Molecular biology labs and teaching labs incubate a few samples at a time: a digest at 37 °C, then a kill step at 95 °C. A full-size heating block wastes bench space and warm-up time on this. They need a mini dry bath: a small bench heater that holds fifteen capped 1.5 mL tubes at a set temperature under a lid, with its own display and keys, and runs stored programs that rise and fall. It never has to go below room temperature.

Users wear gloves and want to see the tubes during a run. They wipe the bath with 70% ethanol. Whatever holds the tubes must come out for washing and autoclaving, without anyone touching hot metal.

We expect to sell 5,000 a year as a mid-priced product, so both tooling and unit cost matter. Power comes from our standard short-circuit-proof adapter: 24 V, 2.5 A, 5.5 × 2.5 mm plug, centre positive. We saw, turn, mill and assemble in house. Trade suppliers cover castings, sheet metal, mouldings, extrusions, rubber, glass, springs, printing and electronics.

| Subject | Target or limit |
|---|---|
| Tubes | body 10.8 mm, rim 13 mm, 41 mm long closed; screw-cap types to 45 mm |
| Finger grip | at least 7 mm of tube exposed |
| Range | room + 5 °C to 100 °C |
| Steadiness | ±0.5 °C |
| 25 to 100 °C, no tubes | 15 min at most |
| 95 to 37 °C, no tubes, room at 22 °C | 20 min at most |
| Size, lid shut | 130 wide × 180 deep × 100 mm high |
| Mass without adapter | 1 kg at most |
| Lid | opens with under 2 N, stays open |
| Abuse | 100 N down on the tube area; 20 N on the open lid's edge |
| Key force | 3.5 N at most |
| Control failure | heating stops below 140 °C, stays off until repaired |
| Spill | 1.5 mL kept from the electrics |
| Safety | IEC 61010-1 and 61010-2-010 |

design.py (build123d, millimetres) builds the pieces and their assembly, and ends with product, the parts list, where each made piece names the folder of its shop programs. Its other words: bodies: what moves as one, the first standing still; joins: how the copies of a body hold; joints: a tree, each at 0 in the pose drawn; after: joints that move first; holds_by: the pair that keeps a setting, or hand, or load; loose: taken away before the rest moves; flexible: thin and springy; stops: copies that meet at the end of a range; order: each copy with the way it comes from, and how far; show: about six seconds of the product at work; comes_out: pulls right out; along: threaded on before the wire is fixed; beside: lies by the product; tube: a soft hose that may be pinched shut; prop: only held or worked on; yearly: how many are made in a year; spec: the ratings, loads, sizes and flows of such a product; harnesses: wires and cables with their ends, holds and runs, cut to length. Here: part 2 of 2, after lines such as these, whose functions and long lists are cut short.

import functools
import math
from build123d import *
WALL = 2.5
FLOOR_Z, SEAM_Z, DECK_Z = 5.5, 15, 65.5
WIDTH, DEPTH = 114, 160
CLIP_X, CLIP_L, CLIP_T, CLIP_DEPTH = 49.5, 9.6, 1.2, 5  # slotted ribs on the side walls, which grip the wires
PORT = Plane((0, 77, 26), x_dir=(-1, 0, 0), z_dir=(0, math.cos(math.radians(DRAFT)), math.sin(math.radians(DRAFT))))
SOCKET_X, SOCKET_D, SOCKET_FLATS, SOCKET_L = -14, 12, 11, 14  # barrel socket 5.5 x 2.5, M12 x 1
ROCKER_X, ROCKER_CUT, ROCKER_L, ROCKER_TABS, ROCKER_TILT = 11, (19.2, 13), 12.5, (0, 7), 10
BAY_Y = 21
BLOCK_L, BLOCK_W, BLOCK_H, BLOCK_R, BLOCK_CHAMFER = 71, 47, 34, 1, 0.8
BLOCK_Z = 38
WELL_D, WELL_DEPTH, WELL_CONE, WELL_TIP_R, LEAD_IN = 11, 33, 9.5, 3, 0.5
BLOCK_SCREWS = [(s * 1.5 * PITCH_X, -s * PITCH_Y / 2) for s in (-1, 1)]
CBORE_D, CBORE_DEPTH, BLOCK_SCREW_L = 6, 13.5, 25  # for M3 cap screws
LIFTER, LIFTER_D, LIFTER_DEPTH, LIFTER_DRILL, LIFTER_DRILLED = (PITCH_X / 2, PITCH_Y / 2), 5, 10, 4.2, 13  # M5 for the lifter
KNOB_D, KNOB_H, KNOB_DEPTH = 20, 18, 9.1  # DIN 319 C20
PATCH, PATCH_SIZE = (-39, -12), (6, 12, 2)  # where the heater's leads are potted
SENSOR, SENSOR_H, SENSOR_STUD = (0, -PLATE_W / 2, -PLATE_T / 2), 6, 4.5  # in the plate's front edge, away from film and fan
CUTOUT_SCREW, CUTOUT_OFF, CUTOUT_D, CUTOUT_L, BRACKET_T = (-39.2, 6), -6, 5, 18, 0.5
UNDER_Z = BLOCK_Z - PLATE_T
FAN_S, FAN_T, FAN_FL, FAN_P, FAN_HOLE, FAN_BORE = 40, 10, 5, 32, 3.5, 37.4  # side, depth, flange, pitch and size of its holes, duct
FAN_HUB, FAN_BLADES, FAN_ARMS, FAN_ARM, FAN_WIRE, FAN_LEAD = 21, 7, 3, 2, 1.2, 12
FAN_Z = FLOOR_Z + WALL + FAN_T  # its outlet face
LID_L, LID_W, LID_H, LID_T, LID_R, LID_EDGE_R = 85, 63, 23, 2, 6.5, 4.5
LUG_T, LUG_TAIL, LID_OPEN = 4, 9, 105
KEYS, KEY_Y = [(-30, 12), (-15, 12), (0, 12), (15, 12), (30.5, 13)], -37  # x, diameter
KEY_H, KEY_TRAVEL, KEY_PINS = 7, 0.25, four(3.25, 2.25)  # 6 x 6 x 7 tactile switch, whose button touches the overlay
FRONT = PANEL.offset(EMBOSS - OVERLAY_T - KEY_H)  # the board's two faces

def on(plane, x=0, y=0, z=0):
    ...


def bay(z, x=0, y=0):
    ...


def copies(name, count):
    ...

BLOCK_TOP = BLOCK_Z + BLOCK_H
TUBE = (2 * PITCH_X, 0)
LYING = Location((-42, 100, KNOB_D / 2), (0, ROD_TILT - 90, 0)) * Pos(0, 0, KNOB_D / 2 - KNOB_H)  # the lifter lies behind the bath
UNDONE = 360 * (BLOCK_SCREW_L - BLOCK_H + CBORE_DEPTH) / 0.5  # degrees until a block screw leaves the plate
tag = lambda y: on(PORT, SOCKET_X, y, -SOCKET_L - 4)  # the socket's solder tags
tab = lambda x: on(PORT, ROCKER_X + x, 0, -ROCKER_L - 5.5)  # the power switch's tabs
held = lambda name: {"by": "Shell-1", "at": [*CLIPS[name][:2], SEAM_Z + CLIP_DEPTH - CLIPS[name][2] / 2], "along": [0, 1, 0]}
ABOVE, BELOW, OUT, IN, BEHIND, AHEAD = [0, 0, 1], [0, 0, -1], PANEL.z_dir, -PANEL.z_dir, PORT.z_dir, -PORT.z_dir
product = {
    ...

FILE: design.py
    "order": [
        {"put": ["Shell-1"]},
        {"group": "heater", "steps": [
            {"put": ["Heating plate-1"]},
            {"put": ["Film heater-1"], "from": BELOW, "travel": 10},
            {"put": ["Insulating pad-1"], "from": BELOW, "travel": 10},
            {"put": ["Heat sink-1", "Thermal cut-out-1"], "from": BELOW, "travel": 15},
            {"put": [*copies("Sink screw", 4), "Cut-out screw-1"], "from": BELOW, "travel": 20},
            {"put": ["Thermistor-1"], "from": [0, -1, 0], "travel": 15},
            {"put": ["Gasket-1"], "from": ABOVE, "travel": 10},
            {"put": ["Collar-1"], "from": ABOVE, "travel": 10},
            {"put": copies("Plate screw", 4), "from": ABOVE, "travel": 35}]},
        {"put": ["Deck seal-1"], "from": BELOW, "travel": 55},
        {"put": ["@heater"], "from": BELOW, "travel": 60},
        {"put": copies("Collar screw", 4), "from": BELOW, "travel": 55},
        {"group": "controls", "steps": [
            {"put": ["Control board-1"]},
            {"put": ["Display-1", "Display segments-1"], "from": OUT, "travel": 15},
            {"put": copies("Key switch", 5) + copies("Key button", 5), "from": OUT, "travel": 15}]},
        {"put": ["@controls"], "path": [IN * 12, [0, 0, -45]]},
        {"put": copies("Board screw", 4), "from": IN, "travel": 50},
        {"put": ["DC socket-1"], "from": BEHIND, "travel": 25},
        {"put": ["Socket nut-1"], "path": [AHEAD * 20, [0, 0, -25]]},
        {"put": ["Power switch-1", "Rocker-1"], "from": BEHIND, "travel": 25},
        {"group": "floor", "steps": [
            {"put": ["Base-1"]},
            {"put": ["Fan-1", "Fan rotor-1", "Fan leads-1"], "from": ABOVE, "travel": 50},
            {"put": copies("Fan screw", 4), "from": BELOW, "travel": 15}]},
        {"put": ["@floor"], "from": BELOW, "travel": 45},
        {"put": copies("Case screw", 4), "from": BELOW, "travel": 60},
        {"put": copies("Foot", 4), "from": BELOW, "travel": 10},
        {"put": ["Window pane-1"], "from": OUT, "travel": 20},
        {"put": ["Overlay-1"], "from": OUT, "travel": 20},
        {"put": ["Block-1"], "from": ABOVE, "travel": 40},
        {"put": copies("Block screw", 2), "from": ABOVE, "travel": 40},
        {"put": ["Tube-1"], "from": ABOVE, "travel": 35},  # the user loads it, under the open lid
        {"put": ["Lid-1"], "from": ABOVE, "travel": 25},
        {"put": ["Hinge pin-1"], "from": [-1, 0, 0], "travel": 30},
        {"put": ["Hinge pin-2"], "from": [1, 0, 0], "travel": 30},
        {"group": "lifter", "steps": [{"put": ["Lifter rod-1"]}, {"put": ["Lifter knob-1"], "from": LYING.z_axis.direction, "travel": 15}]},
        {"put": ["@lifter"], "from": ABOVE, "travel": 30},
    ],
    "beside": ["Lifter rod-1", "Lifter knob-1"],
    "harnesses": [
        {"name": "Supply", "after": "Power switch-1",
         "ends": {"board": {"board": "Control board-1", "ref": "J1"},
                  "socket": {"on": "DC socket-1", "by": "solder", "at": tag(-2), "out": AHEAD, "pins": {"1": tag(0), "2": tag(-4)}},
                  "switch": {"on": "Power switch-1", "by": "flag 4.8", "at": tab(3.5), "out": BELOW, "pins": {"1": tab(ROCKER_TABS[0]), "2": tab(ROCKER_TABS[1])}}},
         "holds": {"front": held("front"), "rear": held("rear"), "fork": {"at": [22, 65, 12], "along": [-1, -0.5, 0]}},
         "runs": [{"via": ["board", 65, "front", 90, [CLIP_X, BAY_Y, 12], "rear", 35, "fork"], "cover": "ties"}, ["fork", 32, "socket"], ["fork", 45, "switch"]],
         "wires": [["DC IN", "socket.1", "switch.1", "AWG22 silicone red", 2.1], ["+24V", "switch.2", "board.1", "AWG22 silicone red", 2.1], ["GND", "socket.2", "board.3", "AWG22 silicone black", 2.1]]},
        {"name": "Heater", "after": "Board screw-1",
         "ends": {"board": {"board": "Control board-1", "ref": "J2"},
                  "heater": {"on": "Film heater-1", "by": "lead", "at": bay(UNDER_Z - 1, PATCH[0], PATCH[1] - PATCH_SIZE[1] / 2).position, "out": [0, -1, 0], "row": [-1, 0, 0], "pitch": 2},
                  "cut-out": {"on": "Thermal cut-out-1", "by": "lead", "at": bay(UNDER_Z - CUTOUT_D / 2 - BRACKET_T, CUTOUT_SCREW[0] + CUTOUT_OFF, CUTOUT_SCREW[1] - CUTOUT_L / 2).position,
                              "out": [0, -1, 0], "row": [-1, 0, 0], "pitch": 1.5}},
         "holds": {"left": held("left"), "fork": {"at": [-47, -15, 21], "along": [0.3, 1, 0.4]}},
         "runs": [["board", 75, "left", 12, "fork"], ["fork", 35, "cut-out"], ["fork", 23, "heater"]],
         "wires": [["VHEAT", "board.1", "cut-out.1", "AWG22 PTFE red", 2], ["CUT-OUT", "cut-out.2", "heater.1", "AWG22 PTFE white", 2], ["HEAT", "heater.2", "board.2", "AWG22 PTFE white", 2]]},
        {"name": "Sensor", "after": "Board screw-1",
         "ends": {"board": {"board": "Control board-1", "ref": "J3"},
                  "sensor": {"on": "Thermistor-1", "by": "lead", "at": bay(BLOCK_Z + SENSOR[2], SENSOR[0], SENSOR[1] - SENSOR_H).position, "out": [0, -1, 0], "row": [1, 0, 0], "pitch": 1.2}},
         "runs": [{"via": ["board", 55, "sensor"], "cover": "twisted"}],
         "wires": [["NTC", "board.1", "sensor.1", "AWG26 PTFE blue", 0.001], ["GND", "board.2", "sensor.2", "AWG26 PTFE black", 0.001]]},
        {"name": "Fan", "after": "Fan screw-1",
         "ends": {"board": {"board": "Control board-1", "ref": "J4"},
                  "fan": {"on": "Fan leads-1", "by": "lead", "at": bay(FAN_Z - FAN_WIRE / 2, 0, -FAN_S / 2 - FAN_LEAD).position, "out": [0, -1, 0], "row": [1, 0, 0], "pitch": FAN_WIRE}},
         "holds": {"tape": {"by": "tape", "on": "Base-1", "at": [0, -29, FLOOR_Z + WALL + 1], "along": [0, 1, 0]}},
         "runs": [["fan", 22, "tape"], {"via": ["tape", 90, "board"], "cover": "twisted"}],
         "wires": [["VHEAT", "board.1", "fan.1", "AWG26 red", 0.05], ["FAN", "board.3", "fan.2", "AWG26 black", 0.05]]},
    ],
    "spec": {
        "size": [WIDTH, None, DECK_Z + LID_H], "grams": 690, "volts": 24, "watts": 48, "range_c": [25, 100], "hot": {"Film heater-1": 115},  # from 5 C above a room of 20
        "loads": [{"joint": "lid", "newtons": 20}, {"on": "Block-1", "newtons": 100, "way": BELOW}],  # a hand on the open lid, and leaning on the block
        "mates": [["Block-1", "tube 1.5 hole"]], "wetted": ["Tube-1"], "meets": ["water", "ethanol"],
        "acts": [
            {"act": "plug in the adapter", "mate": "DC plug 5.5 x 2.5", "hold": "Shell-1", "at": on(PORT, SOCKET_X, 0, 2), "by": ["the socket's spring contact"],
             "curve": [[0, 0], [3, 8], [9, 6], [10, 15]], "source": "usual value"},
            {"act": "switch on", "joint": "power", "from": 0, "to": 2 * ROCKER_TILT, "grip": "Rocker-1", "at": on(PORT, ROCKER_X + 6, 0, 4.5), "hold": "Shell-1",
             "by": ["the bought switch's over-centre spring"], "curve": [[0, 0], [6, 3], [10, 0], [15, -1], [20, 3]], "source": "peak from the data sheet"},
            {"act": "open the lid", "joint": "lid", "from": 0, "to": LID_OPEN, "grip": "Lid-1", "at": [LID_L / 2, BAY_Y - 22, DECK_Z + 12], "hold": "Shell-1",
             "by": [["Lid-1", "Hinge pin-1"], ["Lid-1", "Hinge pin-2"]], "curve": [[0, 0.15], [40, 0.09], [72, 0], [LID_OPEN, -0.09]], "source": "worked"},
            {"act": "tube from hole", "joint": "tube", "from": 0, "to": WELL_DEPTH + 2, "grip": "Tube-1", "at": bay(BLOCK_TOP + 10, *TUBE).position, "hold": "Block-1",
             "by": [["Tube-1", "Block-1"]], "curve": [[0, 0.02], [WELL_DEPTH + 2, 0.01]], "source": "worked"},
            {"act": "close the lid", "joint": "lid", "from": LID_OPEN, "to": 0, "grip": "Lid-1", "at": [LID_L / 2, BAY_Y - 22, DECK_Z + 12], "hold": "Shell-1",
             "by": [["Lid-1", "Hinge pin-1"], ["Lid-1", "Hinge pin-2"]], "curve": [[LID_OPEN, 0.09], [72, 0], [40, -0.09], [0, -0.15]], "source": "worked"},
            {"act": "key press", "joint": "start key", "from": 0, "to": KEY_TRAVEL, "grip": "Key button-5", "at": on(FRONT, KEYS[4][0], KEY_Y, KEY_H), "hold": "Shell-1",  # pressed through the overlay
             "by": ["the bought switch's snap dome", "the overlay's embossed key"], "curve": [[0, 0], [0.15, 1.8], [0.22, 1.6], [KEY_TRAVEL, 1.7]], "source": "worked"},
            {"act": "undo a block screw with a 2.5 hexagon key", "joint": "right screw", "from": 0, "to": UNDONE, "grip": "Block screw-2",
             "at": bay(BLOCK_TOP - CBORE_DEPTH + 3, *BLOCK_SCREWS[1]).position, "hold": "Shell-1",
             "by": [["Block screw-2", "Block-1"], ["Block screw-2", "Heating plate-1"]],  # its head rubs on the counterbore's floor, its thread in the plate
             "curve": [[0, 320], [10, 10], [UNDONE, 5]], "source": "worked"},
            {"act": "take up the lifter", "joint": "lifter", "from": 0, "to": 100, "grip": "Lifter knob-1", "at": (LYING * Pos(0, 0, KNOB_H - KNOB_D / 2)).position, "hold": "Shell-1",
             "by": ["its weight"], "curve": [[0, 0.2], [100, 0.2]], "source": "worked"},
            {"act": "lift", "joint": "block", "from": 0, "to": BLOCK_H, "grip": "Block-1", "at": bay(BLOCK_TOP, *LIFTER).position, "hold": "Shell-1",  # by the lifter, screwed into this hole
             "by": [["Block-1", "Collar-1"]], "curve": [[0, 2.3], [BLOCK_H, 2.3]], "source": "worked"},
        ]},
    "show": [
        {"move": {"power": 2 * ROCKER_TILT}, "seconds": 0.3}, {"move": {"lid": LID_OPEN}, "seconds": 1.2},
        {"move": {"tube": WELL_DEPTH + 2}, "seconds": 0.8}, {"move": {"tube": 0}, "seconds": 0.8}, {"move": {"lid": 0}, "seconds": 1.2},
        {"move": {"start key": KEY_TRAVEL}, "seconds": 0.2}, {"move": {"start key": 0}, "seconds": 0.2}, {"light": True, "seconds": 0.8},
        {"move": {"fan": 1440}, "seconds": 1, "steady": True},
    ],
}
